Assembly plants that build pumps, gearboxes and white goods need a screwdriver spindle that a slide or robot can carry. It holds a standard bit, drives screws in and out on a remote signal, and needs no operator beside it. Several often stand close together, so it has to be slim, and its carrier can lift little.

An existing controller feeds it through two reversible conductors. The controller judges torque from motor current and stops the motor by shorting it. It also reads one 10 kΩ thermistor and holds back the next start if the tool is hot. The station grips the tool by its front end in a split clamp, which also takes the reaction. Operators change bits by hand, without tools. The drive must come out for repair. Use is indoors, in shifts, with some dust and oil.

This is a premium tool, in which reliability comes before price. The maker is a precision machine shop that cuts its own gears. The volume can't pay for moulds or hard press tools, and assembly is bench work.

| Target or limit | Value |
|---|---|
| Tightening torque | 12 Nm on soft joints, 15 Nm on hard ones |
| Free speed | 320 rpm |
| Pace at 12 Nm, soft joint of two turns | at least 12 screws a minute |
| Push on the bit | 200 N |
| Supply | 40 V DC, 200 VA, pulses to 16 A |
| Cable plug | M12 x 1, L-coded, five contacts |
| Station clamp | 36 mm bore, 22 mm wide |
| Bits | 1/4 inch hexagon, ISO 1173 E 6.3 |
| Width | at most 45 mm |
| Length with connector | at most 185 mm |
| Mass | at most 0.6 kg |
| Volume | 1,000 a year |

The designer's answer:

**What the station asks of the tool**

The worst case is 15 Nm at the bit with 200 N of push. The torque has to reach the 36 mm clamp, and the push must not load gears or motor. Current is capped at 16 A, and heat sets the pace.

**Fitting 15 Nm into 45 mm**

1. *Motor, gears and spindle lie on one axis.* A motor beside the spindle would shorten the tool. But a 30 mm motor next to a 24 mm bearing is 54 mm wide before any wall is added.

2. *The motor is a coreless brushed DC type, 30 x 68 mm and 240 g.* Two reversible conductors suit brushes; a brushless motor would need its own electronics in the tool. A rotor without iron doesn't cog, which helps a controller that reads torque from current.

3. *Two planetary stages give 30:1.* One stage with a 12-tooth pinion would need a ring of 348 teeth, 174 mm across at module 0.5. Two stages share one 60-tooth ring: (1 + 60/12) x (1 + 60/15) = 30, so 10,000 rpm becomes 333, of which friction may take 13.
   - At an estimated 85 % efficiency, 15 Nm needs 15/(30 x 0.85) = 0.59 Nm from the motor. At 38.2 mNm/A that is 15.4 A.
   - The hot winding and cable, 2.0 ohms, then drop 31 V of the 40 V.
   - A 25:1 gear at the same free speed needs a winding for 8,330 rpm. In the same motor its resistance is 1.44 times as high, so 15.4 A would need about 44 V when hot.

**Carrying the torque through small gears**

4. *Three planets a stage, on needles.* An output planet loads its pin with 15 Nm/(3 x 9.5 mm) = 526 N, against a static rating of 1,840 N for its needle cage. Gears are case-hardened 16MnCr5. The output sun carries 3 Nm, or 267 N a mesh. Its flank stress is estimated at 1,180 MPa and is still to be proved in an endurance test.

5. *The output carrier and spindle are one piece.* This leaves no joint to slip at 15 Nm. Two cheeks hold each planet pin at both ends. At the bit socket, 11.4 mm outside and 7.4 mm across the hexagon's corners, nominal shear is about 63 MPa, away from the ball holes and the stop ring's groove; the higher stress there is still to be worked out.

6. *The first stage floats, but not far.* It has 0.3 mm of end play each way between thrust washers. The sun's 21 mm pilot runs in the spindle with 0.04 mm of play, which limits tilt to about 0.11 degrees and still lets the sun share its load.

**Keeping push and reaction out of the gears**

7. *Push goes through the bearings.* From the spindle's circlip it passes through two 6901-2RS bearings into a shoulder of the bearing carrier, then through six M2.5 screws into the housing. The screws clamp with about 8 kN, against 200 N.

8. *Reaction goes through the ring gear.* Six spring pins join it to the bearing carrier. They take about 155 N each, and their spring closes the play between steel and aluminium, warm or cold. The six screws hold about 23 Nm by friction. If they slip, three dowels take 350 N each, about 93 MPa on the 1.5 mm of wall that their full diameter meets.

**A cartridge in a thin housing**

9. *Bearings, gears and motor form a cartridge that slides in from the rear.* Gears built straight into the housing could only be run after closing it. The cartridge runs on the bench first and comes out for repair once the cap and nose screws are off.

10. *The housing is 6061 aluminium, turned from heavy tube.* It is 40 mm outside and 36 mm at the nose, with walls of 1.25 mm at the nose and 1.15 mm round the motor. The same 21 cm³ in steel would weigh about 164 g instead of 56 g and use up the mass margin.

11. *The motor adapter carries heat as well.* Its sleeve surrounds the first 28 mm of the can, and a band fits a seat in the housing. Thermal paste fills gaps of 0.075 and 0.05 mm.

**Changing bits by hand**

12. *Two 3 mm balls lock the bit's groove, 9.5 mm from the socket's floor.* A sleeve holds them in; pushing it back 4 mm frees them. Its spring gives 7 N locked and 13 N pushed back.

**No loose wires**

13. *The cap plugs onto the motor.* A board soldered to the connector's pins has two spring sockets for the motor's tags. Leads would have to fold into the 7.4 mm between motor and cap. A pin in the cap enters the housing's keyway 0.3 mm before the tags reach the board. Contacts 1 and 4 feed the motor, 2 and 3 read the thermistor (not in the model yet), and 5 bonds the housing. No cable crosses a moving joint.

**Making 1,000 a year without moulds**

- Housing, cap, bearing carrier and adapter: aluminium, turned and jig drilled. Radial and axial holes can all be reached from outside.
- Pinion, planets and sun: turned, hobbed and case-hardened, so the hob needs a free run at the teeth.
- Ring gear: turned and broached right through, so both skirts are wider than the tooth roots. Only the teeth are hardened; the skirts stay soft.
- Spindle: turned, milled, broached, hardened and ground. An undercut gives the socket broach room to run out.
- First carrier and planet cover: laser-cut 42CrMo4 plate, sold already quenched and tempered.
- Thrust washers: laser-cut spring steel. Spacers and seat ring: turned from tube.
- Chuck sleeve: turned, hardened and blackened. Spring: coiled wire. Label: die-cut film. Board: FR4, etched and populated.
- Bought: motor, connector, bearings, needle cages, rollers, balls, pins, clips, sockets and screws.

**Order of assembly**

1. Press the dowels into the bearing carrier and slide the upper bearing in. Fit the wide planets into the spindle and press their pins.
2. Press the spindle in with the upper inner ring supported. Add spacers, lower bearing, circlip and lower thrust washer.
3. Slide the ring gear on and press its six pins.
4. Build the first stage, with gauge blocks setting the gap under its cover. Insert it, pilot first, then the upper washer.
5. Screw the adapter to the motor, bond the pinion on, fit this to the ring, and run the cartridge.
6. Slide the cartridge into the housing, with the motor's minus tag under the keyway, and drive the nose screws to 0.7 Nm.
7. Fit key pin, connector and board to the cap, push it on, and drive its two screws.
8. Fit seat ring, spring, balls, sleeve and stop ring. Run in, calibrate and label.

**Check against the brief**

- 12 and 15 Nm: to be tested. The calculation gives 12.3 and 15.4 A; efficiency, tooth life and brush life are open. If the warm magnet gives over 4 % less torque per ampere, 16 A falls short and the motor must change.
- 320 rpm free: to be tested. 10,000/30 gives 333 rpm before friction. At an estimated 0.4 A of free current, 2.0 ohms drop 0.8 V, or 2 % of the speed, which leaves about 327 rpm; even 0.75 A would leave 320. A winding for 9,600 rpm would end about 6 rpm short. The faster one takes 0.6 A more at 15 Nm, so the torque test must show that 16 A is still enough; that takes 82 % efficiency.
- 12 screws a minute: to be tested. At an estimated 78 J each they make 15.6 W; the winding should shed about 20 W at 115 °C, where starts are held back. So they are at 70 °C on the housing, where still air takes only about 7 W; the clamp's share must be worked out.
- 200 N push: met; it bypasses gears and motor, and one bearing can take 0.25 x 1,460 = 365 N.
- Supply: 15.4 A is within 16 A; to be tested with the torque. The mean at 12 screws a minute is about 33 W.
- Cable plug: met; M12 x 1, L-coded, five contacts.
- Clamp: size met; 23.9 mm of full 36 mm diameter.
- Bits: met; the socket is 6.4 mm across flats.
- Width: met, about 40.4 mm over the label and the cap screws' heads.
- Length: met, 167 mm.
- Mass: met, about 0.55 kg; the first tools are to be weighed.
- 1,000 a year without moulds or hard press tools: met.
- Stop by shorting: open. From free speed it drives about 40/1.5 = 27 A through a 16 A connector and 20 A sockets; the controller must limit that, or their makers allow it.
- Dust and oil: to be tested. The bearings are sealed; the cap may need a gasket.
- Price: not costed.

Weak spots that stay open:

- Torque without pauses is only about 3 Nm, so this is an intermittent tool.
- The clamp squeezes a thin nose, which has no support over the bearing carrier's 5.2 mm waist. The station needs a calculated limit for its force.
- The nose screws' countersinks come within 0.25 mm of the nose's edge chamfer, which must shrink.
- In most of the first stage's press fits, the hole edges yield slightly; their grip has to be calculated.
- The chuck gives the bit no axial float, so the slide must follow the screw; the buyer has yet to confirm this.

design.py (build123d, millimetres) builds the pieces and their assembly, and ends with product, the parts list, where each made piece names the folder of its shop programs. Its other words: bodies: what moves as one, the first standing still; joins: how the copies of a body hold; joints: a tree, each at 0 in the pose drawn; after: joints that move first; flexible: thin and springy; stops: copies that meet at the end of a range; couples: gears, screws, belts and cables; springs: their two ends; cables: drawn only; order: each copy with the way it comes from, and how far; show: about six seconds of the product at work; stands: false if it is held, hung or bolted down; mounted: what a wall, door or bench holds; planet: wheels on a carrier; yearly: how many are made in a year; spec: the ratings, loads, sizes and flows of such a product; aside: pushed off its place meanwhile; drives: what moves each axis; tools: tool points with their payload; tolerances: datums, sizes and fits that matter, by piece. Part 1 of 2:

FILE: design.py
"""Fixtured electric screwdriver spindle: 40 V coreless motor, 30:1 planetary gear, 320 rpm, 15 Nm."""

from math import acos, cos, degrees, pi, radians, sin, sqrt, tan

from build123d import *


LEAD_IN = 0.3  # chamfer on bores, spigots and shaft ends
EDGE = 0.2  # broken edge on small pieces
DRILL_POINT = 118

# Housing
LENGTH = 157
BODY_D = 40
NOSE_D = 36  # the fixture's split clamp grips here
NOSE_Z = 25
NOSE_L = 24.5
NOSE_EDGE = 0.6
STEP_L = (BODY_D - NOSE_D) / 2
CAP_T = 2
SEAM = 0.2
CAP_Z = LENGTH - CAP_T
HOUSING_L = CAP_Z - NOSE_Z
MOUTH_D, MOUTH_L = 36.2, 8  # seat of the cap; the motor sleeve's seat has the same diameter
MOTOR_ROOM_D, RAMP_L = 37.7, 2
NOSE_BORE, NOSE_BORE_END_Z = 33.5, 50  # takes the cartridge of bearings, gears and motor
FRONT_WALL_T, FRONT_HOLE_D = 2, 21  # the wall laps the lower bearing's outer ring
KEYWAY_W, KEYWAY_R = 2.2, 18.7  # for the cap's key

# Bearing carrier. Six screws at 0.7 Nm clamp it to the front wall with 8 kN, which holds 23 Nm by friction; the dowels
# clock it, and could carry 15 Nm alone at 93 MPa
BEARING_CARRIER_Z = NOSE_Z + FRONT_WALL_T
BEARING_CARRIER_L = 18
CARTRIDGE_D, CARTRIDGE_LEAD = 33.46, 0.5
FOOT_L, WAIST_D, RING_STOP_L = 5, 26, 12
SHOULDER_D = 21  # bears on the upper bearing's outer ring only
FIXING_R = 14.3
NOSE_SCREWS, NOSE_SCREW_D, NOSE_SCREW_PITCH, NOSE_SCREW_L, NOSE_SCREW_HOLE_D = 6, 2.5, 0.45, 6, 2.7
NOSE_SCREW_HEAD_D, NOSE_SCREW_SUNK, NOSE_KEY_AF, NOSE_KEY_DEPTH = 5.6, 0.05, 1.5, 1.1  # ISO 10642 M2.5
DOWELS, DOWEL_ANGLE = 3, 30
DOWEL_D, DOWEL_L, DOWEL_PROUD = 2.5, 12, 1.8  # ISO 8734
DOWEL_HOLE_D, DOWEL_SLIP_D = 2.48, 2.53  # pressed into the carrier, sliding in the wall
WAIST_END = DOWEL_L - DOWEL_PROUD  # the dowels stop on the waist's far flank

# Output bearings: 6901-2RS, seats 24 H6 and 12 k5
BEARING_ID, BEARING_OD, BEARING_W = 12, 24, 6
INNER_RING_D, SEAL_ID, SEAL_OD = 15.8, 15.9, 21
BEARING_Z = BEARING_CARRIER_Z + 0.1  # sunk, so that the screws clamp the carrier and not the bearings
SPACER_L = 4
UPPER_BEARING_Z = BEARING_Z + BEARING_W + SPACER_L
SHOULDER_Z = UPPER_BEARING_Z + BEARING_W
INNER_SPACER_ID, INNER_SPACER_OD = 12.1, 15
OUTER_SPACER_ID, OUTER_SPACER_OD = 21, 23.9
SHAFT_CLIP_T, SHAFT_GROOVE_D, GROOVE_W = 1, 11.5, 1.1  # DIN 471 12 x 1; it takes the bit's thrust to the lower bearing
SHAFT_CLIP_OD, SHAFT_CLIP_EYE_D = 14.4, 3.1
SHAFT_CLIP_Z = BEARING_Z - SHAFT_CLIP_T
CLIP_TAPER, CLIP_GAP_ANGLE, WIRE_RING_ANGLE = 0.4, 20, 340

# Gears: 1 + 60 / 12 = 6 and 1 + 60 / 15 = 5 in one ring, packed with lithium grease
MODULE = 0.5
PRESSURE_ANGLE = 20
PLANETS = 3
RING_TEETH, RING_BORE = 60, 29.3
PINION_TEETH, PINION_SHIFT, PINION_D = 12, 0.51, 7.4
NARROW_TEETH, NARROW_SHIFT, NARROW_D, NARROW_FACE, NARROW_CIRCLE_R = 23, 0.28, 12.7, 5, 9.1
SUN_TEETH, SUN_SHIFT, SUN_D = 15, 0.55, 9  # 1180 MPa on its flanks at 15 Nm
WIDE_TEETH, WIDE_SHIFT, WIDE_D, WIDE_FACE, WIDE_CIRCLE_R = 22, 0, 12, 9.3, 9.5
FIRST_RATIO, OUTPUT_RATIO = 1 + RING_TEETH / PINION_TEETH, 1 + RING_TEETH / SUN_TEETH
RING_ROOT_D = MODULE * (RING_TEETH + 2.5)
BACKLASH, RING_BACKLASH = 0.03, 0.06  # off the teeth; the thin ring moves more in hardening
SPLINE_D = 8.24  # the sun's teeth, turned down, are its spline; their tips are a press fit in the first carrier
SPLINE_PILOT_D, SPLINE_HOLE_D = 7, 8.2
SUN_PILOT_D, SUN_PILOT_L, SUN_BORE = 6.46, 21, 4  # the pilot runs in the spindle's bore, on a land at each end
SUN_LAND_L, SUN_WAIST_D, SUN_RAMP_L = 3, 5.6, 1  # the waist between the lands holds grease
PINION_W = 6.5
PINION_BORE = 3.03  # with a flat; the play is for the retaining compound

# Planets run on needle cages K 4 x 7; at 15 Nm a wide one carries 530 N, against a static rating of 1840 N
PIN_D, LONG_PIN_L, SHORT_PIN_L = 4, 15.8, 11.8  # bearing rollers to DIN 5402, ground to 0.002 mm
PIN_HOLE_D = 3.99  # press fit, ground in the spindle: 460 MPa at the hole's edge
PLATE_HOLE_D = 3.97  # press fit, reamed H7 in the first stage's plates, which hold the short pins by this alone
PLANET_BORE, HUB_D = 7, 9.2
WIDE_WINDOW_L, NARROW_WINDOW_L = 10.1, 7  # between the carriers' cheeks
SIDE_PLAY = 0.1  # at each end of a planet
WIDE_PLANET_W, NARROW_PLANET_W = WIDE_WINDOW_L - 2 * SIDE_PLAY, NARROW_WINDOW_L - 2 * SIDE_PLAY
NEEDLES, NEEDLE_D, NEEDLE_RIM, NEEDLE_CAGE_T = 7, 1.49, 0.9, 0.8
LONG_CAGE_L, SHORT_CAGE_L = 9.7, 6.7

# Output carrier, in one piece with the spindle: three posts join two cheeks, which hold each pin at both ends
CARRIER_Z = BEARING_CARRIER_Z + BEARING_CARRIER_L + 0.5
LOWER_CHEEK_T, UPPER_CHEEK_T = 3.8, 2.7
CORE_D, LOBE_R, LOBE_BLEND_R = 23, 4, 4.5
WINDOW_W, WINDOW_CORNER_R, WINDOW_FLOOR_R = 13.8, 2.1, 2.2
SUN_ROOM_D, KNOCK_OUT_D = 9.6, 2.5
WASHER_SEAT_D, WASHER_SEAT_L = 12, 0.4
WINDOW_Z = CARRIER_Z + LOWER_CHEEK_T
CARRIER_TOP_Z = WINDOW_Z + WIDE_WINDOW_L + UPPER_CHEEK_T
SPINDLE_L = CARRIER_TOP_Z + WASHER_SEAT_L

# First carrier, its cover and the thrust washers
FIRST_LOBE_R, COVER_T, COVER_HOLE_D = 4, 2, 8.4
FIRST_CARRIER_T = SHORT_PIN_L - NARROW_WINDOW_L - COVER_T  # pins of full length end flush with both plates, shorter ones sink in the cover
WASHER_T = 0.5
LOWER_WASHER_ID, LOWER_WASHER_OD = 12.3, 24
UPPER_WASHER_ID, UPPER_WASHER_OD = 19, 31.5
END_PLAY = 0.3  # under and over the first stage, so that the bit's thrust never reaches the gears
FIRST_CARRIER_Z = CARRIER_TOP_Z + WASHER_T + END_PLAY
NARROW_WINDOW_Z = FIRST_CARRIER_Z + FIRST_CARRIER_T
COVER_Z = NARROW_WINDOW_Z + NARROW_WINDOW_L
UPPER_WASHER_Z = COVER_Z + COVER_T + END_PLAY
SUN_Z = WINDOW_Z + END_PLAY
SUN_W = FIRST_CARRIER_Z - SUN_Z

# Motor adapter: its sleeve leads the can's heat to the housing, with thermal paste in both gaps
ADAPTER_Z = UPPER_WASHER_Z + WASHER_T + 0.1
ADAPTER_T, ADAPTER_PILOT_L, ADAPTER_FLANGE_T = 4, 4.8, 1.2
MOTOR_SLEEVE_BORE, MOTOR_SLEEVE_D, MOTOR_SLEEVE_L = 30.15, 32, 28
BAND_D, BAND_L, BAND_LEAD = 36.1, 6, 0.7
ADAPTER_L = ADAPTER_T + MOTOR_SLEEVE_L
BAND_SEAT_Z, BAND_SEAT_L = ADAPTER_Z + ADAPTER_L - BAND_L, BAND_L + 0.5
ADAPTER_SCREWS, ADAPTER_SCREW_ANGLE = 3, 60
ADAPTER_SCREW_D, ADAPTER_SCREW_PITCH, ADAPTER_SCREW_L, ADAPTER_SCREW_HOLE_D = 2, 0.4, 5, 2.2
ADAPTER_SCREW_HEAD_D, ADAPTER_SCREW_LAND = 3.8, 0.3  # ISO 7046 M2
ADAPTER_SCREW_Z = ADAPTER_Z + ADAPTER_T / 2
ADAPTER_TAP_L, ADAPTER_DRILL_L = 4.5, 5.7

# Ring gear: a soft skirt at each end takes a pilot. Six spring pins, 155 N each at 15 Nm, hold it on the bearing carrier
# without play, warm or cold
RING_D, RING_STEP_Z = 34, 50.6
RING_Z = BEARING_CARRIER_Z + RING_STOP_L
RING_L = ADAPTER_Z + ADAPTER_PILOT_L - RING_Z
FRONT_SKIRT_BORE, REAR_SKIRT_BORE, PILOT_PLAY = 31.4, 31.8, 0.03
TOOTH_LEAD = 0.5
SPRING_PIN_D, SPRING_PIN_L, SPRING_PIN_WALL, SPRING_PIN_SLOT = 3, 4, 0.6, 0.3  # ISO 8752, as fitted
RING_PIN_Z, RING_PIN_SPREAD = RING_Z + 3, 20  # three pairs

# Coreless motor
MOTOR_D, MOTOR_L = 30, 68
MOTOR_Z = ADAPTER_Z + ADAPTER_T
MOTOR_PILOT_D, MOTOR_PILOT_L = 12.98, 1.5
PILOT_BORE = 13
SHAFT_D, SHAFT_END_D, SHAFT_FLAT = 4, 3, 1.2  # the flat lies this far from the axis; the pinion stops on the step
PINION_FLAT = SHAFT_FLAT + (PINION_BORE - SHAFT_END_D) / 2
PINION_Z = COVER_Z - PINION_W
PINION_ANGLE = 180 / PINION_TEETH
SHAFT_L = MOTOR_Z - PINION_Z
MOTOR_SCREWS, MOTOR_SCREW_R, MOTOR_SCREW_L, MOTOR_TAP_L = 3, 11, 8, 6
MOTOR_SCREW_HEAD_D, MOTOR_SCREW_SUNK, KEY_AF, KEY_DEPTH = 6.72, 0.1, 2, 1.3  # ISO 10642 M3
CAN_BORE, MAGNET_D, COMMUTATOR_D, MOTOR_BORE, AIR_GAP, ROTOR_PLAY = 26, 21, 8, 4.04, 0.3, 0.1
WINDING_START, MAGNET_END, BRUSH_ROOM_END, SHAFT_END, WINDING_END_T = 8, 54, 63, 66.5, 2  # from the mounting face
VOLTS, PEAK_AMPS = 40, 16
TAG_W, TAG_T, TAG_L, TAG_R = 2.8, 0.5, 6.5, 10.5  # flat tabs to DIN 46244
TAG_ANGLES = (180, 0)  # plus, minus; the motor is ordered with its minus tag in line with a mounting hole, to 3 degrees

# Rear cap and its screws
SPIGOT_D, SPIGOT_L = 36.15, 7
CAP_ROOM_D = 28
CAP_RELIEF_D, CAP_RELIEF_L = 31, 0.5  # stays 0.9 clear of the motor's end
CAP_KEY_R = KEYWAY_R - 0.1  # a spring pin, which turns the cap's sockets onto the motor's tags before they meet
CAP_KEY_D, CAP_KEY_WALL = 2, 0.4  # ISO 8752, as fitted; its hole lies 1.5 d from the spigot's end
CAP_SCREWS = 2
CAP_SCREW_Z = LENGTH - 6
SCREW_D, SCREW_PITCH, CAP_SCREW_L, SCREW_HOLE_D = 3, 0.5, 6, 3.2  # the tip ends flush with the spigot's wall
HEAD_D, HEAD_LAND = 5.5, 0.4  # ISO 7046 M3
COUNTERSINK_D = 6.3  # ISO 15065
HEAD_R = BODY_D / 2 - (COUNTERSINK_D - HEAD_D) / 2 + HEAD_LAND
CROSS_L, CROSS_W, CROSS_DEPTH = 3.1, 0.7, 1.7
CROSS_ANGLE = -12

# Connector: M12 x 1, L-coded to IEC 61076-2-111, with pins for a board
CONNECTOR_D, CONNECTOR_PITCH = 12, 1
CONNECTOR_H = 10
CONNECTOR_THREAD_H, CONNECTOR_TURNS, CREST_W, ROOT_W = 7, 5, 0.15, 0.25
NECK_D, LIP_H = 10.3, 1.1
FLANGE_AF, FLANGE_H = 18, 2
INSERT_D, INSERT_BORE, INSERT_FLOOR_H, CODING_KEY_W = 9.3, 8.3, 2, 1
SHANK_L, SHANK_FLAT = 5.3, 5.3
INSERT_L, TAIL_L = 6, 8.4  # below the flange; the insert holds the board clear of the shell
PANEL_HOLE_D, PANEL_FLAT, PANEL_CORNER_R = 12.1, 5.4, 2
NUT_AF, NUT_H = 15, 2.8
CONTACT_D, CONTACT_L, CONTACT_R = 1.5, 16, 2.6
CONTACT_ANGLES = (198, 126, 54, 342, 270)  # contacts 1 to 5, clockwise: plus, thermistor, thermistor, minus, bonding
SHELL_PIN_D, SHELL_PIN_R, SHELL_PIN_ANGLES = 1, 5.3, (270, 90)

# Suppression board on the connector's pins. The motor's tags rise through its slots into two spring sockets, which leave
# them 1 mm of play along the slot and 0.3 mm across it
BOARD_D, BOARD_T, LEAD_PLAY = 26.6, 1.6, 0.2
BOARD_Z = LENGTH - INSERT_L - BOARD_T
SLOT_W, SLOT_L = 1.6, 5.4
SOCKET_W, SOCKET_L, SOCKET_T, SOCKET_H = 3, 6.6, 0.3, 2.4
JAW_L, JAW_GAP, JAW_LIP = 4.8, 0.3, 0.5  # free, the jaws stand 0.2 closer than a tag is thick

LABEL_T, LABEL_H, LABEL_SPAN, LABEL_CORNER_R = 0.2, 9.5, 120, 0.6
LABEL_Z = 136
LABEL_ANGLE = 7

# Spindle and quick-change chuck; balls, ramp and land are greased
SPINDLE_D = 12.01  # 12 k5 at its upper limit
STEM_D = 11.97  # the bearings slide over it
ABUTMENT_D = 15
CHUCK_D = 11.4
SOCKET_AF = 6.4  # takes 1/4 inch bits to ISO 1173 E 6.3
BIT_GROOVE = 9.5  # from the bit's end to its groove
BALL_D, BALL_Z = 3, 4.5
BALL_ANGLES = (0, 180)
BALL_HOLE_D, BALL_SEAT_D, BALL_MOUTH_D = 3.1, 2.9, 2.6  # the seat starts below the ball's middle, where it can't wedge
BALL_R = 4.15  # in its spherical seat the ball lies 0.1 under the sleeve's land, and 0.5 deep in the bit's groove
BALL_SEAT_R = BALL_R - sqrt(BALL_D ** 2 - BALL_SEAT_D ** 2) / 2
BALL_LIP_R = BALL_R - sqrt(BALL_D ** 2 - BALL_MOUTH_D ** 2) / 2  # the seat ends on a land, 0.2 behind the socket's flat
SOCKET_DEPTH = BALL_Z + BIT_GROOVE
SOCKET_MOUTH_D = 7.6
CHIP_ROOM_D, CHIP_ROOM_L = 7.6, 2.5  # the broach runs out in this undercut, over the flat floor on which the bit seats
SPINDLE_BORE, SPINDLE_BORE_Z = 6.3, 18
PILOT_SEAT_D, PILOT_SEAT_L = 6.5, SUN_PILOT_L + 1
WIRE_D, STOP_RING_Z = 1, 1.5  # the sleeve's ramp presses this ring into its groove
SLEEVE_D, SLEEVE_L, SLEEVE_TRAVEL = 15, 12, 4
SLEEVE_BORE, BALL_ROOM_D, SKIRT_BORE = 11.5, 13, 12.2
LAND_END = 7.5
RAMP_ANGLE = 25  # to the axis, so that it drives the balls in even when it has run dry
LAND_START = STOP_RING_Z + (WIRE_D / cos(radians(RAMP_ANGLE)) - (SLEEVE_BORE - CHUCK_D)) / 2 / tan(radians(RAMP_ANGLE))
RAMP_START = LAND_START - (BALL_ROOM_D - SLEEVE_BORE) / 2 / tan(radians(RAMP_ANGLE))
CHUCK_L = LAND_END + SLEEVE_TRAVEL
BALL_TRAVEL = (BALL_ROOM_D - BALL_D) / 2 - BALL_R
GRIP_GROOVES, GRIP_PITCH, GRIP_DEPTH, GRIP_R = 5, 2.1, 0.3, 0.5
SEAT_RING_D, SEAT_RING_Z = 16, 23
SEAT_RING_BORE, SEAT_RING_L = 12.1, SHAFT_CLIP_Z - SEAT_RING_Z
SPRING_OD, SPRING_WIRE, SPRING_COILS = 14.4, 1, 3
SPRING_FREE_L, COIL_GAP = 16, 0.05  # 7 N as fitted, 13 N with the sleeve pushed back
SPRING_L = SEAT_RING_Z - SLEEVE_L
SPRING_ANGLE = -140

# Grooves round the spindle as (lower flank, root diameter)
SPINDLE_GROOVES = [
    (STOP_RING_Z - WIRE_D / 2, CHUCK_D - WIRE_D),
    (SHAFT_CLIP_Z - (GROOVE_W - SHAFT_CLIP_T) / 2, SHAFT_GROOVE_D),
]

UP = (Align.CENTER, Align.CENTER, Align.MIN)
DOWN = (Align.CENTER, Align.CENTER, Align.MAX)


def polar(r, angle):
    return r * cos(radians(angle)), r * sin(radians(angle))


def point_length(d):
    """Height of a drill's cone where it is d across."""
    return d / 2 / tan(radians(DRILL_POINT / 2))


def half_section(*corners):
    """The half section of a round piece, from its (diameter, z) corners."""
    with BuildSketch(Plane.XZ) as section:
        Polygon(*[(d / 2, z) for d, z in corners], align=None)
    return section.sketch


def ring_section(bore, outside, length, edge=0, z=0):
    """The half section of a plain ring, with all four edges chamfered."""
    with BuildSketch(Plane.XZ) as section:
        with Locations((bore / 2, z)):
            Rectangle((outside - bore) / 2, length, align=Align.MIN)
        if edge:
            chamfer(section.vertices(), edge)
    return section.sketch


def drilled_section(d, start, end):
    """The half section of a blind hole along z, with the drill's point beyond its end."""
    tip = end + point_length(d) * (1 if end > start else -1)
    return half_section((0, start), (d, start), (d, end), (0, tip))


def root_diameter(teeth, shift):
    return MODULE * (teeth - 2.5 + 2 * shift)


def flank(teeth, shift, root_d, tip_d, thinning):
    """(radius, degrees from the tooth's middle) up an involute flank."""
    pressure = radians(PRESSURE_ANGLE)
    base_r = MODULE * teeth / 2 * cos(pressure)
    at_base = (pi / 2 + 2 * shift * tan(pressure) - thinning / MODULE) / teeth + tan(pressure) - pressure
    start = max(base_r, root_d / 2)
    radii = [start + (tip_d / 2 - start) * k / 4 for k in range(5)]
    return [(r, degrees(at_base - tan(acos(base_r / r)) + acos(base_r / r))) for r in radii]


def gear_outline(teeth, shift, root_d, tip_d, thinning=BACKLASH):
    """A spur gear with a tooth on +x."""
    side = flank(teeth, shift, root_d, tip_d, thinning)
    (foot_r, foot), (tip_r, tip), root_r, pitch = side[0], side[-1], root_d / 2, 360 / teeth
    with BuildSketch() as gear:
        with BuildLine():
            for middle in (k * pitch for k in range(teeth)):
                for way in (-1, 1):
                    Spline(*[polar(r, middle + way * angle) for r, angle in side])
                    if foot_r > root_r:
                        Line(polar(root_r, middle + way * foot), polar(foot_r, middle + way * foot))
                ThreePointArc(*[polar(tip_r, middle + angle) for angle in (-tip, 0, tip)])
                ThreePointArc(*[polar(root_r, middle + angle) for angle in (foot, pitch / 2, pitch - foot)])
        make_face()
    return gear.sketch


def flatted_circle(d, flat, corner_r=0):
    """A D shape with its flat toward +x."""
    with BuildSketch() as shape:
        Circle(d / 2)
        with Locations((flat, 0)):
            Rectangle(d, d, align=(Align.MIN, Align.CENTER), mode=Mode.SUBTRACT)
        if corner_r:
            fillet(shape.vertices().group_by(Axis.X)[-1], corner_r)
    return shape.sketch


def hexagon(across_flats):
    """A hexagon with a flat toward +x."""
    with BuildSketch() as shape:
        RegularPolygon(across_flats / 2, 6, major_radius=False, rotation=30)
    return shape.sketch


def first_carrier_outline():
    """A triangle rounded about the three planet pins."""
    with BuildSketch() as shape:
        RegularPolygon(NARROW_CIRCLE_R + 2 * FIRST_LOBE_R, PLANETS)
        fillet(shape.vertices(), FIRST_LOBE_R)
    return shape.sketch


def output_carrier_outline():
    """A disc with a lobe round each planet pin."""
    with BuildSketch() as shape:
        Circle(CORE_D / 2)
        with PolarLocations(WIDE_CIRCLE_R, PLANETS):
            Circle(LOBE_R)
        fillet([v for v in shape.vertices() if abs(Vector(v).length - CORE_D / 2) < EDGE], LOBE_BLEND_R)
    return shape.sketch


def ball_hole_section():
    """The half section of a ball's hole along z: plain outside, then the spherical seat and its mouth."""
    with BuildSketch(Plane.XZ) as section:
        with BuildLine():
            Polyline((BALL_MOUTH_D / 2, BALL_LIP_R), (BALL_MOUTH_D / 2, 0), (0, 0), (0, CHUCK_D), (BALL_HOLE_D / 2, CHUCK_D),
                     (BALL_HOLE_D / 2, BALL_SEAT_R + point_length(BALL_HOLE_D - BALL_SEAT_D)), (BALL_SEAT_D / 2, BALL_SEAT_R))
            RadiusArc((BALL_SEAT_D / 2, BALL_SEAT_R), (BALL_MOUTH_D / 2, BALL_LIP_R), BALL_D / 2)
        make_face()
    return section.sketch


def evenly(count, start=0):
    return [start + k * 360 / count for k in range(count)]


RING_SPACES = (RING_TEETH, 0, RING_BORE - 2 * EDGE, RING_ROOT_D, -RING_BACKLASH)
SPLINE_SPACES = (SUN_TEETH, SUN_SHIFT, SPLINE_PILOT_D, SPLINE_HOLE_D, BACKLASH)
CAP_SCREW_ANGLES = evenly(CAP_SCREWS, -90)
PLANET_ANGLES = evenly(PLANETS)
# The cartridge's fixings all repeat every 120 degrees: it goes in with the motor's minus tag under the housing's keyway
DOWEL_ANGLES = evenly(DOWELS, DOWEL_ANGLE)
NOSE_SCREW_ANGLES = evenly(NOSE_SCREWS)
RING_PIN_ANGLES = [angle + way * RING_PIN_SPREAD for angle in evenly(DOWELS, DOWEL_ANGLE) for way in (-1, 1)]
ADAPTER_SCREW_ANGLES = evenly(ADAPTER_SCREWS, ADAPTER_SCREW_ANGLE)
MOTOR_SCREW_ANGLES = evenly(MOTOR_SCREWS)
CONTACT_PLACES = [polar(CONTACT_R, angle) for angle in CONTACT_ANGLES]
SHELL_PIN_PLACES = [polar(SHELL_PIN_R, angle) for angle in SHELL_PIN_ANGLES]
GRIP_HEIGHTS = [SLEEVE_L / 2 + (k - (GRIP_GROOVES - 1) / 2) * GRIP_PITCH for k in range(GRIP_GROOVES)]


def radial_plane(r, angle, z):
    """A plane at radius r that faces away from the axis."""
    return Plane(origin=(*polar(r, angle), z), x_dir=(*polar(1, angle + 90), 0), z_dir=(*polar(1, angle), 0))


# ---------------------------------------------------------------- made pieces


def make_housing():
    """Stepped tube with a front wall; z = 0 is the nose's face."""
    bore_end, seat, mouth = NOSE_BORE_END_Z - NOSE_Z, BAND_SEAT_Z - NOSE_Z, HOUSING_L - MOUTH_L
    with BuildPart() as housing:
        revolve(half_section(
            (0, 0), (NOSE_D - 2 * NOSE_EDGE, 0), (NOSE_D, NOSE_EDGE), (NOSE_D, NOSE_L), (BODY_D, NOSE_L + STEP_L),
            (BODY_D, HOUSING_L - SEAM), (BODY_D - 2 * SEAM, HOUSING_L), (0, HOUSING_L)), Axis.Z)
        # front hole, the cartridge's seat, gear room, the motor sleeve's seat, motor room and the cap's seat
        revolve(half_section(
            (0, 0), (FRONT_HOLE_D + 2 * LEAD_IN, 0), (FRONT_HOLE_D, LEAD_IN), (FRONT_HOLE_D, FRONT_WALL_T),
            (NOSE_BORE, FRONT_WALL_T), (NOSE_BORE, bore_end), (MOTOR_ROOM_D, bore_end + (MOTOR_ROOM_D - NOSE_BORE) / 2),
            (MOTOR_ROOM_D, seat - RAMP_L), (MOUTH_D, seat), (MOUTH_D, seat + BAND_SEAT_L), (MOTOR_ROOM_D, seat + BAND_SEAT_L + RAMP_L),
            (MOTOR_ROOM_D, mouth - RAMP_L), (MOUTH_D, mouth), (MOUTH_D, HOUSING_L - LEAD_IN), (MOUTH_D + 2 * LEAD_IN, HOUSING_L),
            (0, HOUSING_L)), Axis.Z, mode=Mode.SUBTRACT)
        # the cartridge's screws and dowels
        with Locations(Plane.XY.rotated((180, 0, 0))), PolarLocations(FIXING_R, NOSE_SCREWS):
            CounterSinkHole(NOSE_SCREW_HOLE_D / 2, NOSE_SCREW_HEAD_D / 2 + NOSE_SCREW_SUNK, FRONT_WALL_T, 90)
        with PolarLocations(FIXING_R, DOWELS, DOWEL_ANGLE):
            Cylinder(DOWEL_SLIP_D / 2, FRONT_WALL_T, align=UP, mode=Mode.SUBTRACT)
        # the cap's keyway and screws
        with Locations((0, 0, mouth - RAMP_L)):
            Box(KEYWAY_R, KEYWAY_W, MOUTH_L + RAMP_L, align=(Align.MIN, Align.CENTER, Align.MIN), mode=Mode.SUBTRACT)
        with Locations(*[radial_plane(BODY_D / 2, angle, CAP_SCREW_Z - NOSE_Z) for angle in CAP_SCREW_ANGLES]):
            CounterSinkHole(SCREW_HOLE_D / 2, COUNTERSINK_D / 2, BODY_D / 4, 90)
    return housing.part


def make_rear_cap():
    """z = 0 is the flange's underside."""
    relief = CAP_RELIEF_L - SPIGOT_L
    with BuildPart() as cap:
        revolve(half_section(
            (0, 0), (CAP_ROOM_D, 0), (CAP_ROOM_D, relief + LEAD_IN), (CAP_ROOM_D + 2 * LEAD_IN, relief),
            (CAP_RELIEF_D, relief), (CAP_RELIEF_D + 2 * CAP_RELIEF_L, -SPIGOT_L),
            (SPIGOT_D - 2 * LEAD_IN, -SPIGOT_L), (SPIGOT_D, LEAD_IN - SPIGOT_L), (SPIGOT_D, 0), (BODY_D - 2 * SEAM, 0),
            (BODY_D, SEAM), (BODY_D, CAP_T - SEAM), (BODY_D - 2 * SEAM, CAP_T), (0, CAP_T)), Axis.Z)
        extrude(flatted_circle(PANEL_HOLE_D, PANEL_FLAT, PANEL_CORNER_R), CAP_T, mode=Mode.SUBTRACT)
        # two screws, and the key at +x
        with Locations(*[radial_plane(SPIGOT_D / 2, angle, CAP_SCREW_Z - CAP_Z) for angle in CAP_SCREW_ANGLES]):
            CounterSinkHole(SCREW_D / 2, SCREW_D / 2 + LEAD_IN, CAP_SCREW_L, 90)
        with Locations(radial_plane(SPIGOT_D / 2, 0, CAP_SCREW_Z - CAP_Z)):
            CounterSinkHole(CAP_KEY_D / 2, CAP_KEY_D / 2 + LEAD_IN, CAP_SCREW_L, 90)
    return cap.part


def make_label():
    """Blank film, wrapped about z and centred on -y."""
    with BuildPart() as label:
        revolve(ring_section(BODY_D, BODY_D + 2 * LABEL_T, LABEL_H).rotate(Axis.Z, -90 - LABEL_SPAN / 2), Axis.Z, LABEL_SPAN)
        fillet(label.edges().sort_by(SortBy.LENGTH)[:4], LABEL_CORNER_R)
    return label.part


def make_bearing_carrier():
    """Front end of the cartridge: holds both bearings and pilots the ring gear; z = 0 lies on the housing's front wall."""
    top, shoulder, pilot_d = BEARING_CARRIER_L, SHOULDER_Z - BEARING_CARRIER_Z, FRONT_SKIRT_BORE - PILOT_PLAY
    with BuildPart() as carrier:
        revolve(half_section(
            (BEARING_OD + 2 * LEAD_IN, 0), (CARTRIDGE_D - 2 * CARTRIDGE_LEAD, 0), (CARTRIDGE_D, CARTRIDGE_LEAD), (CARTRIDGE_D, FOOT_L),
            (WAIST_D, FOOT_L), (WAIST_D, WAIST_END), (CARTRIDGE_D, WAIST_END), (CARTRIDGE_D, RING_STOP_L), (pilot_d, RING_STOP_L),
            (pilot_d, top - LEAD_IN), (pilot_d - 2 * LEAD_IN, top), (SHOULDER_D, top), (SHOULDER_D, shoulder),
            (BEARING_OD, shoulder), (BEARING_OD, LEAD_IN)), Axis.Z)
        with Locations(Plane.XY.rotated((180, 0, 0))):
            with PolarLocations(FIXING_R, NOSE_SCREWS):
                CounterSinkHole(NOSE_SCREW_D / 2, NOSE_SCREW_D / 2 + EDGE, FOOT_L, 90)
            with PolarLocations(FIXING_R, DOWELS, -DOWEL_ANGLE):
                CounterSinkHole(DOWEL_HOLE_D / 2, DOWEL_HOLE_D / 2 + LEAD_IN, FOOT_L, 90)
        with Locations(*[radial_plane(pilot_d / 2, angle, RING_PIN_Z - BEARING_CARRIER_Z) for angle in RING_PIN_ANGLES]):
            CounterSinkHole(SPRING_PIN_D / 2, SPRING_PIN_D / 2 + EDGE, SPRING_PIN_L + 1, 90)
    return carrier.part


def make_motor_adapter():
    """Carries the motor, closes the ring gear and steadies the cartridge in the housing; z = 0 is its underside."""
    pilot_d, flange_top, band = REAR_SKIRT_BORE - PILOT_PLAY, ADAPTER_PILOT_L + ADAPTER_FLANGE_T, ADAPTER_L - BAND_L
    with BuildPart() as adapter:
        revolve(half_section(
            (PILOT_BORE, 0), (pilot_d - 2 * LEAD_IN, 0), (pilot_d, LEAD_IN), (pilot_d, ADAPTER_PILOT_L), (RING_D, ADAPTER_PILOT_L),
            (RING_D, flange_top), (MOTOR_SLEEVE_D, flange_top), (MOTOR_SLEEVE_D, band), (BAND_D - 2 * BAND_LEAD, band),
            (BAND_D, band + BAND_LEAD), (BAND_D, ADAPTER_L - LEAD_IN), (BAND_D - 2 * LEAD_IN, ADAPTER_L),
            (MOTOR_SLEEVE_BORE + 2 * BAND_LEAD, ADAPTER_L), (MOTOR_SLEEVE_BORE, ADAPTER_L - BAND_LEAD), (MOTOR_SLEEVE_BORE, ADAPTER_T),
            (PILOT_BORE + 2 * LEAD_IN, ADAPTER_T), (PILOT_BORE, ADAPTER_T - LEAD_IN)), Axis.Z)
        with Locations(Plane.XY.rotated((180, 0, 0))), PolarLocations(MOTOR_SCREW_R, MOTOR_SCREWS):
            CounterSinkHole(SCREW_HOLE_D / 2, MOTOR_SCREW_HEAD_D / 2 + MOTOR_SCREW_SUNK, ADAPTER_T, 90)
        core_hole = revolve(drilled_section(ADAPTER_SCREW_D - ADAPTER_SCREW_PITCH, 0, -ADAPTER_DRILL_L), Axis.Z, mode=Mode.PRIVATE)
        with Locations(*[radial_plane(pilot_d / 2, angle, ADAPTER_SCREW_Z - ADAPTER_Z) for angle in ADAPTER_SCREW_ANGLES]):
            add(core_hole, mode=Mode.SUBTRACT)
            CounterSinkHole(ADAPTER_SCREW_D / 2, ADAPTER_SCREW_HOLE_D / 2, ADAPTER_TAP_L, 90)
    return adapter.part


def make_ring_gear():
    """The gear case, toothed between its two skirts; z = 0 is its front end."""
    step, start, end = (z - RING_Z for z in (RING_STEP_Z, WINDOW_Z, UPPER_WASHER_Z))
    with BuildPart() as ring:
        revolve(half_section(
            (FRONT_SKIRT_BORE + 2 * LEAD_IN, 0), (CARTRIDGE_D - 2 * EDGE, 0), (CARTRIDGE_D, EDGE),
            (CARTRIDGE_D, step - (RING_D - CARTRIDGE_D) / 2), (RING_D, step), (RING_D, RING_L), (REAR_SKIRT_BORE + 2 * LEAD_IN, RING_L),
            (REAR_SKIRT_BORE, RING_L - LEAD_IN), (REAR_SKIRT_BORE, end), (RING_BORE + 2 * TOOTH_LEAD, end), (RING_BORE, end - TOOTH_LEAD),
            (RING_BORE, start + TOOTH_LEAD), (RING_BORE + 2 * TOOTH_LEAD, start), (FRONT_SKIRT_BORE, start), (FRONT_SKIRT_BORE, LEAD_IN)), Axis.Z)
        extrude(gear_outline(*RING_SPACES).rotate(Axis.Z, 180 / RING_TEETH), RING_L, mode=Mode.SUBTRACT)
        with Locations(*[radial_plane(CARTRIDGE_D / 2, angle, RING_PIN_Z - RING_Z) for angle in RING_PIN_ANGLES]):
            Hole(SPRING_PIN_D / 2, SPRING_PIN_L)
        with Locations(*[radial_plane(RING_D / 2, angle, ADAPTER_SCREW_Z - RING_Z) for angle in ADAPTER_SCREW_ANGLES]):
            CounterSinkHole(ADAPTER_SCREW_HOLE_D / 2, ADAPTER_SCREW_HEAD_D / 2, ADAPTER_SCREW_L, 90)
    return ring.part


def planet(teeth, shift, tip_d, face, width):
    """Its bore is the needles' raceway; a low hub at each end runs against the carrier's cheeks."""
    hub = (width - face) / 2
    with BuildPart() as gear:
        extrude(gear_outline(teeth, shift, root_diameter(teeth, shift), tip_d), width)
        revolve(half_section(
            (PLANET_BORE + 2 * LEAD_IN, 0), (HUB_D, 0), (HUB_D, hub), (tip_d - 2 * LEAD_IN, hub), (tip_d + 2, hub + LEAD_IN + 1),
            (tip_d + 2, width - hub - LEAD_IN - 1), (tip_d - 2 * LEAD_IN, width - hub), (HUB_D, width - hub), (HUB_D, width),
            (PLANET_BORE + 2 * LEAD_IN, width), (PLANET_BORE, width - LEAD_IN), (PLANET_BORE, LEAD_IN)), Axis.Z, mode=Mode.INTERSECT)
    return gear.part


def make_wide_planet():
    return planet(WIDE_TEETH, WIDE_SHIFT, WIDE_D, WIDE_FACE, WIDE_PLANET_W)


def make_narrow_planet():
    return planet(NARROW_TEETH, NARROW_SHIFT, NARROW_D, NARROW_FACE, NARROW_PLANET_W)


def make_pinion():
    """The first stage's sun, on the motor's flatted shaft."""
    with BuildPart() as pinion:
        extrude(gear_outline(PINION_TEETH, PINION_SHIFT, root_diameter(PINION_TEETH, PINION_SHIFT), PINION_D), PINION_W)
        revolve(half_section(
            (0, 0), (PINION_D - 2 * LEAD_IN, 0), (PINION_D + 2, LEAD_IN + 1), (PINION_D + 2, PINION_W - LEAD_IN - 1),
            (PINION_D - 2 * LEAD_IN, PINION_W), (0, PINION_W)), Axis.Z, mode=Mode.INTERSECT)
        extrude(flatted_circle(PINION_BORE, PINION_FLAT), PINION_W, mode=Mode.SUBTRACT)
        with Locations((0, 0, PINION_W)):
            Cone(0, PINION_BORE / 2 + EDGE, PINION_BORE / 2 + EDGE, align=DOWN, mode=Mode.SUBTRACT)
    return pinion.part


def make_sun():
    """The second stage's sun, with its spline above and its pilot below."""
    top = SUN_W + FIRST_CARRIER_T
    with BuildPart() as sun:
        extrude(gear_outline(SUN_TEETH, SUN_SHIFT, root_diameter(SUN_TEETH, SUN_SHIFT), SUN_D), top)
        revolve(half_section(
            (SUN_D + 2, SUN_W), (SPLINE_D, SUN_W), (SPLINE_D, top - LEAD_IN), (SPLINE_D - 2 * LEAD_IN, top),
            (SUN_D + 2, top)), Axis.Z, mode=Mode.SUBTRACT)
        revolve(half_section((SUN_D + 2, 0), (SUN_D - 2 * LEAD_IN, 0), (SUN_D + 2, LEAD_IN + 1)), Axis.Z, mode=Mode.SUBTRACT)
        Cylinder(SUN_PILOT_D / 2, SUN_PILOT_L, align=DOWN)
        chamfer(sun.edges().group_by(Axis.Z)[0], LEAD_IN)
        revolve(half_section(
            (SUN_PILOT_D, -SUN_LAND_L), (SUN_WAIST_D, -SUN_LAND_L - SUN_RAMP_L), (SUN_WAIST_D, SUN_LAND_L + SUN_RAMP_L - SUN_PILOT_L),
            (SUN_PILOT_D, SUN_LAND_L - SUN_PILOT_L)), Axis.Z, mode=Mode.SUBTRACT)
        Hole(SUN_BORE / 2)
    return sun.part


def pinned_plate(thickness, middle_hole, middle_mouth_d=0):
    """The pins enter from above; the middle hole may have a lead-in below."""
    with BuildPart() as plate:
        extrude(first_carrier_outline(), thickness)
        extrude(middle_hole, thickness, mode=Mode.SUBTRACT)
        with Locations((0, 0, thickness)), PolarLocations(NARROW_CIRCLE_R, PLANETS):
            CounterSinkHole(PLATE_HOLE_D / 2, PLATE_HOLE_D / 2 + LEAD_IN, thickness, 90)
        if middle_mouth_d:
            Cone(middle_mouth_d / 2, 0, middle_mouth_d / 2, align=UP, mode=Mode.SUBTRACT)
    return plate.part


def make_first_carrier():
    """Of plate that is sold quenched and tempered; each pin carries 110 N at 15 Nm, and lies between the thrust washers."""
    return pinned_plate(FIRST_CARRIER_T, gear_outline(*SPLINE_SPACES), SPLINE_PILOT_D + 2 * LEAD_IN)


def make_planet_cover():
    """Pressed onto the short pins, it ties their ends and keeps the planets on; its middle hole lets the pinion through."""
    with BuildSketch() as hole:
        Circle(COVER_HOLE_D / 2)
    return pinned_plate(COVER_T, hole.sketch)


def plain_ring(bore, outside, length, edge=0):
    with BuildPart() as ring:
        revolve(ring_section(bore, outside, length, edge), Axis.Z)
    return ring.part


def make_lower_thrust_washer():
    return plain_ring(LOWER_WASHER_ID, LOWER_WASHER_OD, WASHER_T)


def make_upper_thrust_washer():
    return plain_ring(UPPER_WASHER_ID, UPPER_WASHER_OD, WASHER_T)


def make_inner_spacer():
    return plain_ring(INNER_SPACER_ID, INNER_SPACER_OD, SPACER_L, LEAD_IN)


def make_outer_spacer():
    return plain_ring(OUTER_SPACER_ID, OUTER_SPACER_OD, SPACER_L, LEAD_IN)


def make_spindle():
    """Bit socket below, output carrier above; the socket's floor keeps the grease in."""
    journal_z = SHAFT_CLIP_Z + SHAFT_CLIP_T / 2
    with BuildPart() as spindle:
        revolve(half_section(
            (0, 0), (CHUCK_D - 2 * LEAD_IN, 0), (CHUCK_D, LEAD_IN), (CHUCK_D, CHUCK_L), (STEM_D, CHUCK_L), (STEM_D, journal_z),
            (SPINDLE_D, journal_z), (SPINDLE_D, SHOULDER_Z), (ABUTMENT_D, SHOULDER_Z), (ABUTMENT_D, CARRIER_Z),
            (WASHER_SEAT_D, CARRIER_Z), (WASHER_SEAT_D, SPINDLE_L), (0, SPINDLE_L)), Axis.Z)
        for z, root_d in SPINDLE_GROOVES:
            revolve(ring_section(root_d, SLEEVE_D, GROOVE_W, z=z), Axis.Z, mode=Mode.SUBTRACT)
        # carrier, with a window for each planet
        extrude(Plane.XY.offset(CARRIER_Z) * output_carrier_outline(), CARRIER_TOP_Z - CARRIER_Z)
        for angle in PLANET_ANGLES:
            with BuildSketch(radial_plane(WINDOW_FLOOR_R, angle, WINDOW_Z + WIDE_WINDOW_L / 2)):
                RectangleRounded(WINDOW_W, WIDE_WINDOW_L, WINDOW_CORNER_R)
            extrude(amount=CORE_D, mode=Mode.SUBTRACT)
        # each pin stops on a floor, through which it can be knocked out
        with Locations((0, 0, CARRIER_TOP_Z)), PolarLocations(WIDE_CIRCLE_R, PLANETS):
            CounterSinkHole(PIN_HOLE_D / 2, PIN_HOLE_D / 2 + LEAD_IN, LONG_PIN_L, 90)
            Hole(KNOCK_OUT_D / 2, CARRIER_TOP_Z - CARRIER_Z)
        # room for the sun, and the bore for its pilot
        with Locations((0, 0, SPINDLE_L)):
            CounterSinkHole(SUN_ROOM_D / 2, SUN_ROOM_D / 2 + LEAD_IN, SPINDLE_L - WINDOW_Z, 90)
        revolve(drilled_section(SPINDLE_BORE, WINDOW_Z, SPINDLE_BORE_Z), Axis.Z, mode=Mode.SUBTRACT)
        revolve(half_section(
            (0, WINDOW_Z), (PILOT_SEAT_D + 2 * LEAD_IN, WINDOW_Z), (PILOT_SEAT_D, WINDOW_Z - LEAD_IN),
            (PILOT_SEAT_D, WINDOW_Z - PILOT_SEAT_L), (0, WINDOW_Z - PILOT_SEAT_L)), Axis.Z, mode=Mode.SUBTRACT)
        # bit socket
        Cone(SOCKET_MOUTH_D / 2, 0, SOCKET_MOUTH_D / 2, align=UP, mode=Mode.SUBTRACT)
        extrude(hexagon(SOCKET_AF), SOCKET_DEPTH, mode=Mode.SUBTRACT)
        with Locations((0, 0, SOCKET_DEPTH)):
            Cylinder(CHIP_ROOM_D / 2, CHIP_ROOM_L, align=DOWN, mode=Mode.SUBTRACT)
        ball_hole = revolve(ball_hole_section(), Axis.Z, mode=Mode.PRIVATE)
        with Locations(*[radial_plane(0, angle, BALL_Z) for angle in BALL_ANGLES]):
            add(ball_hole, mode=Mode.SUBTRACT)
    return spindle.part


def make_seat_ring():
    """The spring holds it against the spindle's circlip."""
    return plain_ring(SEAT_RING_BORE, SEAT_RING_D, SEAT_RING_L, LEAD_IN)


def make_chuck_sleeve():
    """Its land holds the balls in; pushed back, the room at its tip frees them."""
    with BuildPart() as sleeve:
        revolve(half_section(
            (BALL_ROOM_D, 0), (SLEEVE_D - 2 * EDGE, 0), (SLEEVE_D, EDGE), (SLEEVE_D, SLEEVE_L - LEAD_IN),
            (SLEEVE_D - 2 * LEAD_IN, SLEEVE_L), (SKIRT_BORE, SLEEVE_L), (SKIRT_BORE, LAND_END), (SLEEVE_BORE, LAND_END),
            (SLEEVE_BORE, LAND_START), (BALL_ROOM_D, RAMP_START)), Axis.Z)
        with Locations(*[(0, 0, z) for z in GRIP_HEIGHTS]):
            Torus(SLEEVE_D / 2 - GRIP_DEPTH + GRIP_R, GRIP_R, mode=Mode.SUBTRACT)
    return sleeve.part


def make_sleeve_spring():
    """As fitted: right-handed, with a closed and ground turn at each end."""
    r, closed = (SPRING_OD - SPRING_WIRE) / 2, SPRING_WIRE + COIL_GAP
    rises = [closed] + [(SPRING_L - 2 * closed) / SPRING_COILS] * SPRING_COILS + [closed]
    points = [(*polar(r, angle), sum(rises[:turn]) + rise * angle / 360) for turn, rise in enumerate(rises) for angle in range(0, 360, 30)]
    with BuildPart() as spring:
        with BuildLine():
            coil = Spline(*points)
        with BuildSketch(Plane(origin=coil @ 0, z_dir=coil % 0)):
            Circle(SPRING_WIRE / 2)
        sweep(path=coil, is_frenet=True)
        Box(BODY_D, BODY_D, SPRING_L, align=UP, mode=Mode.INTERSECT)
    return spring.part


def make_suppression_board():
    with BuildPart() as board:
        Cylinder(BOARD_D / 2, BOARD_T, align=UP)
        with Locations(*CONTACT_PLACES):
            Hole((CONTACT_D + LEAD_PLAY) / 2)
        with Locations(*SHELL_PIN_PLACES):
            Hole((SHELL_PIN_D + LEAD_PLAY) / 2)
        with BuildSketch(), Locations(*[polar(TAG_R, angle) for angle in TAG_ANGLES]):
            SlotOverall(SLOT_L, SLOT_W, rotation=90)
        extrude(amount=BOARD_T, mode=Mode.SUBTRACT)
    return board.part

# -------------------------------------------------------------- bought pieces


def make_motor_stator():
    """Can, flange, inner magnet and brush cover; z = 0 is the mounting face."""
    with BuildPart() as stator:
        revolve(half_section(
            (MOTOR_BORE, -MOTOR_PILOT_L), (MOTOR_PILOT_D, -MOTOR_PILOT_L), (MOTOR_PILOT_D, 0), (MOTOR_D - 2 * LEAD_IN, 0),
            (MOTOR_D, LEAD_IN), (MOTOR_D, MOTOR_L), (0, MOTOR_L), (0, SHAFT_END + AIR_GAP), (MOTOR_BORE, SHAFT_END + AIR_GAP)), Axis.Z)
        revolve(half_section(
            (MAGNET_D, WINDING_START), (CAN_BORE, WINDING_START), (CAN_BORE, BRUSH_ROOM_END), (0, BRUSH_ROOM_END), (0, MAGNET_END),
            (MAGNET_D, MAGNET_END)), Axis.Z, mode=Mode.SUBTRACT)
        with PolarLocations(MOTOR_SCREW_R, MOTOR_SCREWS):
            Cylinder(SCREW_D / 2, MOTOR_TAP_L, align=UP, mode=Mode.SUBTRACT)
        with Locations(*[(*polar(TAG_R, angle), MOTOR_L) for angle in TAG_ANGLES]):
            Box(TAG_T, TAG_W, TAG_L, align=UP)
        chamfer(stator.edges().filter_by(Axis.X).group_by(Axis.Z)[-1], TAG_T)
    return stator.part


def make_motor_rotor():
    """Shaft, commutator and the self-supporting winding."""
    cup_id, cup_od, cup_z = MAGNET_D + 2 * AIR_GAP, CAN_BORE - 2 * AIR_GAP, MAGNET_END + AIR_GAP
    with BuildPart() as rotor:
        revolve(half_section(
            (0, -SHAFT_L), (SHAFT_END_D - 2 * EDGE, -SHAFT_L), (SHAFT_END_D, EDGE - SHAFT_L), (SHAFT_END_D, PINION_W - SHAFT_L),
            (SHAFT_D, PINION_W - SHAFT_L), (SHAFT_D, cup_z), (cup_id, cup_z),
            (cup_id, WINDING_START + AIR_GAP), (cup_od, WINDING_START + AIR_GAP), (cup_od, cup_z + WINDING_END_T), (COMMUTATOR_D, cup_z + WINDING_END_T),
            (COMMUTATOR_D, BRUSH_ROOM_END - ROTOR_PLAY), (SHAFT_D, BRUSH_ROOM_END - ROTOR_PLAY), (SHAFT_D, SHAFT_END),
            (0, SHAFT_END)), Axis.Z)
        with Locations((SHAFT_FLAT, 0, -SHAFT_L)):
            Box(SHAFT_D, SHAFT_D, PINION_W, align=(Align.MIN, Align.CENTER, Align.MIN), mode=Mode.SUBTRACT)
    return rotor.part


def make_bearing_inner_ring():
    return plain_ring(BEARING_ID, INNER_RING_D, BEARING_W, LEAD_IN)


def make_bearing_outer_ring():
    """With balls and seals, which lie below the rings' faces."""
    with BuildPart() as ring:
        revolve(ring_section(SEAL_OD, BEARING_OD, BEARING_W, LEAD_IN), Axis.Z)
        revolve(ring_section(SEAL_ID, SEAL_OD, BEARING_W - 2 * LEAD_IN, z=LEAD_IN), Axis.Z)
    return ring.part


def make_shaft_circlip():
    """A tapered ring as it sits in its groove, with two eyes for the pliers."""
    eye_r = SHAFT_GROOVE_D / 2 + SHAFT_CLIP_EYE_D / 2 + EDGE
    with BuildPart() as clip:
        with BuildSketch():
            with Locations((-CLIP_TAPER, 0)):
                Circle(SHAFT_CLIP_OD / 2)
            Circle(SHAFT_GROOVE_D / 2, mode=Mode.SUBTRACT)
            Polygon((0, 0), polar(BODY_D, -CLIP_GAP_ANGLE), polar(BODY_D, CLIP_GAP_ANGLE), align=None, mode=Mode.SUBTRACT)
            with Locations(polar(eye_r, CLIP_GAP_ANGLE), polar(eye_r, -CLIP_GAP_ANGLE)):
                Circle(SHAFT_CLIP_EYE_D / 2)
                Circle(SHAFT_CLIP_EYE_D / 4, mode=Mode.SUBTRACT)
        extrude(amount=SHAFT_CLIP_T)
    return clip.part


def make_stop_ring():
    with BuildPart() as ring:
        with BuildSketch(Plane.XZ), Locations((CHUCK_D / 2, 0)):
            Circle(WIRE_D / 2)
        revolve(axis=Axis.Z, revolution_arc=WIRE_RING_ANGLE)
    return ring.part


def make_bit_ball():
    with BuildPart() as ball:
        Sphere(BALL_D / 2)
    return ball.part


def dowel_pin(d, length):
    with BuildPart() as pin:
        Cylinder(d / 2, length, align=UP)
        chamfer(pin.edges().filter_by(GeomType.CIRCLE), LEAD_IN)
    return pin.part


def make_reaction_dowel():
    return dowel_pin(DOWEL_D, DOWEL_L)


def make_long_pin():
    return dowel_pin(PIN_D, LONG_PIN_L)


def make_short_pin():
    return dowel_pin(PIN_D, SHORT_PIN_L)


def slotted_pin(d, wall):
    """z = 0 is its outer end; the slot lies across the load."""
    with BuildPart() as pin:
        Cylinder(d / 2, SPRING_PIN_L, align=DOWN)
        chamfer(pin.edges().filter_by(GeomType.CIRCLE), EDGE)
        Hole(d / 2 - wall)
        Box(SPRING_PIN_SLOT, d, SPRING_PIN_L, align=(Align.CENTER, Align.MIN, Align.MAX), mode=Mode.SUBTRACT)
    return pin.part


def make_spring_pin():
    return slotted_pin(SPRING_PIN_D, SPRING_PIN_WALL)


def make_small_spring_pin():
    return slotted_pin(CAP_KEY_D, CAP_KEY_WALL)


def needle_cage(length):
    """Needles and cage as one solid about its middle"""
    pitch_d = PLANET_BORE - NEEDLE_D
    with BuildPart() as cage:
        revolve(ring_section(pitch_d - NEEDLE_CAGE_T, pitch_d + NEEDLE_CAGE_T, length, z=-length / 2), Axis.Z)
        with PolarLocations(pitch_d / 2, NEEDLES):
            Cylinder(NEEDLE_D / 2, length - 2 * NEEDLE_RIM)
    return cage.part


def make_long_needle_cage():
    return needle_cage(LONG_CAGE_L)


def make_short_needle_cage():
    return needle_cage(SHORT_CAGE_L)


def countersunk_section(d, head_d, land, length):
    return half_section((0, 0), (head_d, 0), *[(head_d, -land)] * (land > 0), (d, -land - (head_d - d) / 2),
                        (d, d / 10 - length), (d - d / 5, -length), (0, -length))


def cross_screw(d, head_d, land, length):
    cross_l, cross_w, depth = (size * d / SCREW_D for size in (CROSS_L, CROSS_W, CROSS_DEPTH))
    with BuildPart() as screw:
        revolve(countersunk_section(d, head_d, land, length), Axis.Z)
        for plane in (Plane.XZ, Plane.YZ):
            with BuildSketch(plane):
                Polygon((-cross_l / 2, 0), (-cross_w / 2, -depth), (cross_w / 2, -depth), (cross_l / 2, 0), align=None)
            extrude(amount=cross_w / 2, both=True, mode=Mode.SUBTRACT)
        Cone(cross_w / 3, 1.2 * cross_w, depth - LEAD_IN, align=DOWN, mode=Mode.SUBTRACT)
    return screw.part


def make_cap_screw():
    return cross_screw(SCREW_D, HEAD_D, HEAD_LAND, CAP_SCREW_L)


def make_adapter_screw():
    return cross_screw(ADAPTER_SCREW_D, ADAPTER_SCREW_HEAD_D, ADAPTER_SCREW_LAND, ADAPTER_SCREW_L)


def socket_screw(d, head_d, length, key_af, key_depth):
    with BuildPart() as screw:
        revolve(countersunk_section(d, head_d, 0, length), Axis.Z)
        extrude(hexagon(key_af), -key_depth, mode=Mode.SUBTRACT)
    return screw.part


def make_motor_screw():
    return socket_screw(SCREW_D, MOTOR_SCREW_HEAD_D, MOTOR_SCREW_L, KEY_AF, KEY_DEPTH)


def make_nose_screw():
    return socket_screw(NOSE_SCREW_D, NOSE_SCREW_HEAD_D, NOSE_SCREW_L, NOSE_KEY_AF, NOSE_KEY_DEPTH)


def make_connector_shell():
    """z = 0 lies on the cap."""
    with BuildPart() as shell:
        extrude(hexagon(FLANGE_AF).rotate(Axis.Z, 30), FLANGE_H)
        extrude(flatted_circle(CONNECTOR_D, SHANK_FLAT), -SHANK_L)
        Cylinder(NECK_D / 2, CONNECTOR_H - LIP_H, align=UP)
        # the coupling thread, its turns drawn as ridges
        root_d, foot, start = CONNECTOR_D - CONNECTOR_PITCH, (CONNECTOR_PITCH - ROOT_W) / 2, CONNECTOR_THREAD_H + CONNECTOR_PITCH / 2
        ridge = ((root_d, foot), (CONNECTOR_D, CREST_W / 2), (CONNECTOR_D, -CREST_W / 2), (root_d, -foot))
        ridges = [(d, CONNECTOR_THREAD_H - (k + 0.5) * CONNECTOR_PITCH + z) for k in range(CONNECTOR_TURNS) for d, z in ridge]
        revolve(half_section((0, start), (NECK_D, start), (root_d, start - LEAD_IN), *ridges, (root_d, FLANGE_H), (0, FLANGE_H)), Axis.Z)
        Hole(INSERT_D / 2)
        with Locations(*SHELL_PIN_PLACES):
            Cylinder(SHELL_PIN_D / 2, TAIL_L, align=DOWN)
    return shell.part


def make_connector_insert():
    with BuildPart() as insert:
        revolve(half_section(
            (0, -INSERT_L), (INSERT_D, -INSERT_L), (INSERT_D, CONNECTOR_H - LIP_H), (NECK_D, CONNECTOR_H - LIP_H),
            (NECK_D, CONNECTOR_H - EDGE), (NECK_D - 2 * EDGE, CONNECTOR_H), (INSERT_BORE, CONNECTOR_H),
            (INSERT_BORE, INSERT_FLOOR_H), (0, INSERT_FLOOR_H)), Axis.Z)
        with Locations((INSERT_BORE / 2, 0, INSERT_FLOOR_H)):  # coding key
            Box(CODING_KEY_W - EDGE, CODING_KEY_W, CONNECTOR_H - LIP_H - INSERT_FLOOR_H, align=UP)
        with Locations(*CONTACT_PLACES):
            Hole(CONTACT_D / 2)
    return insert.part


def make_connector_contact():
    with BuildPart() as contact:
        Cylinder(CONTACT_D / 2, CONTACT_L, align=UP)
        fillet(contact.edges().sort_by(Axis.Z)[-1], CONTACT_D / 3)
    return contact.part


def make_connector_nut():
    with BuildPart() as nut:
        extrude(hexagon(NUT_AF).rotate(Axis.Z, 30), NUT_H)
        Hole(CONNECTOR_D / 2)
    return nut.part


def make_motor_socket():
    """A frame to solder down, with two sprung jaws that lean together into a funnel for the tag."""
    root, neck, gap = SOCKET_W / 2, SOCKET_H - JAW_LIP, JAW_GAP / 2
    with BuildPart() as socket:
        Box(SOCKET_W, SOCKET_L, SOCKET_T, align=UP)
        Box(SOCKET_W - 2 * SOCKET_T, SLOT_L, SOCKET_T, align=UP, mode=Mode.SUBTRACT)
        with BuildSketch(Plane.XZ):
            Polygon((root - SOCKET_T, SOCKET_T), (root, SOCKET_T), (gap + SOCKET_T, neck), (gap + SOCKET_T + EDGE, SOCKET_H),
                    (gap + EDGE, SOCKET_H), (gap, neck), align=None)
            mirror(about=Plane.YZ)
        extrude(amount=JAW_L / 2, both=True)
    return socket.part


def wide_places(z):
    """Each turned by half a tooth, so that a gap faces the ring."""
    return [Rot(0, 0, angle) * Pos(WIDE_CIRCLE_R, 0, z) * Rot(0, 0, 180 / WIDE_TEETH) for angle in PLANET_ANGLES]


def narrow_places(z):
    return [Rot(0, 0, angle) * Pos(NARROW_CIRCLE_R, 0, z) * Rot(0, 0, 180 / NARROW_TEETH) for angle in PLANET_ANGLES]


if __name__ == "__main__":
    wide_planet, narrow_planet = make_wide_planet(), make_narrow_planet()
    long_pin, short_pin, dowel, spring_pin = make_long_pin(), make_short_pin(), make_reaction_dowel(), make_spring_pin()
    long_cage, short_cage = make_long_needle_cage(), make_short_needle_cage()
    inner_ring, outer_ring, ball = make_bearing_inner_ring(), make_bearing_outer_ring(), make_bit_ball()
    cap_screw, motor_screw, nose_screw, adapter_screw = make_cap_screw(), make_motor_screw(), make_nose_screw(), make_adapter_screw()
    contact, motor_socket = make_connector_contact(), make_motor_socket()
    assembly = Compound(children=[
        Pos(0, 0, NOSE_Z) * make_housing(),  # Housing-1
        Pos(0, 0, CAP_Z) * make_rear_cap(),  # Rear cap-1
        *[radial_plane(HEAD_R, angle, CAP_SCREW_Z).location * Rot(0, 0, CROSS_ANGLE) * cap_screw for angle in CAP_SCREW_ANGLES],  # Cap screw
        Pos(0, 0, LABEL_Z) * Rot(0, 0, LABEL_ANGLE) * make_label(),  # Label-1
        Pos(0, 0, LENGTH) * make_connector_shell(),  # Connector shell-1
        Pos(0, 0, LENGTH) * make_connector_insert(),  # Connector insert-1
        *[Pos(x, y, LENGTH - TAIL_L) * contact for x, y in CONTACT_PLACES],  # Connector contact
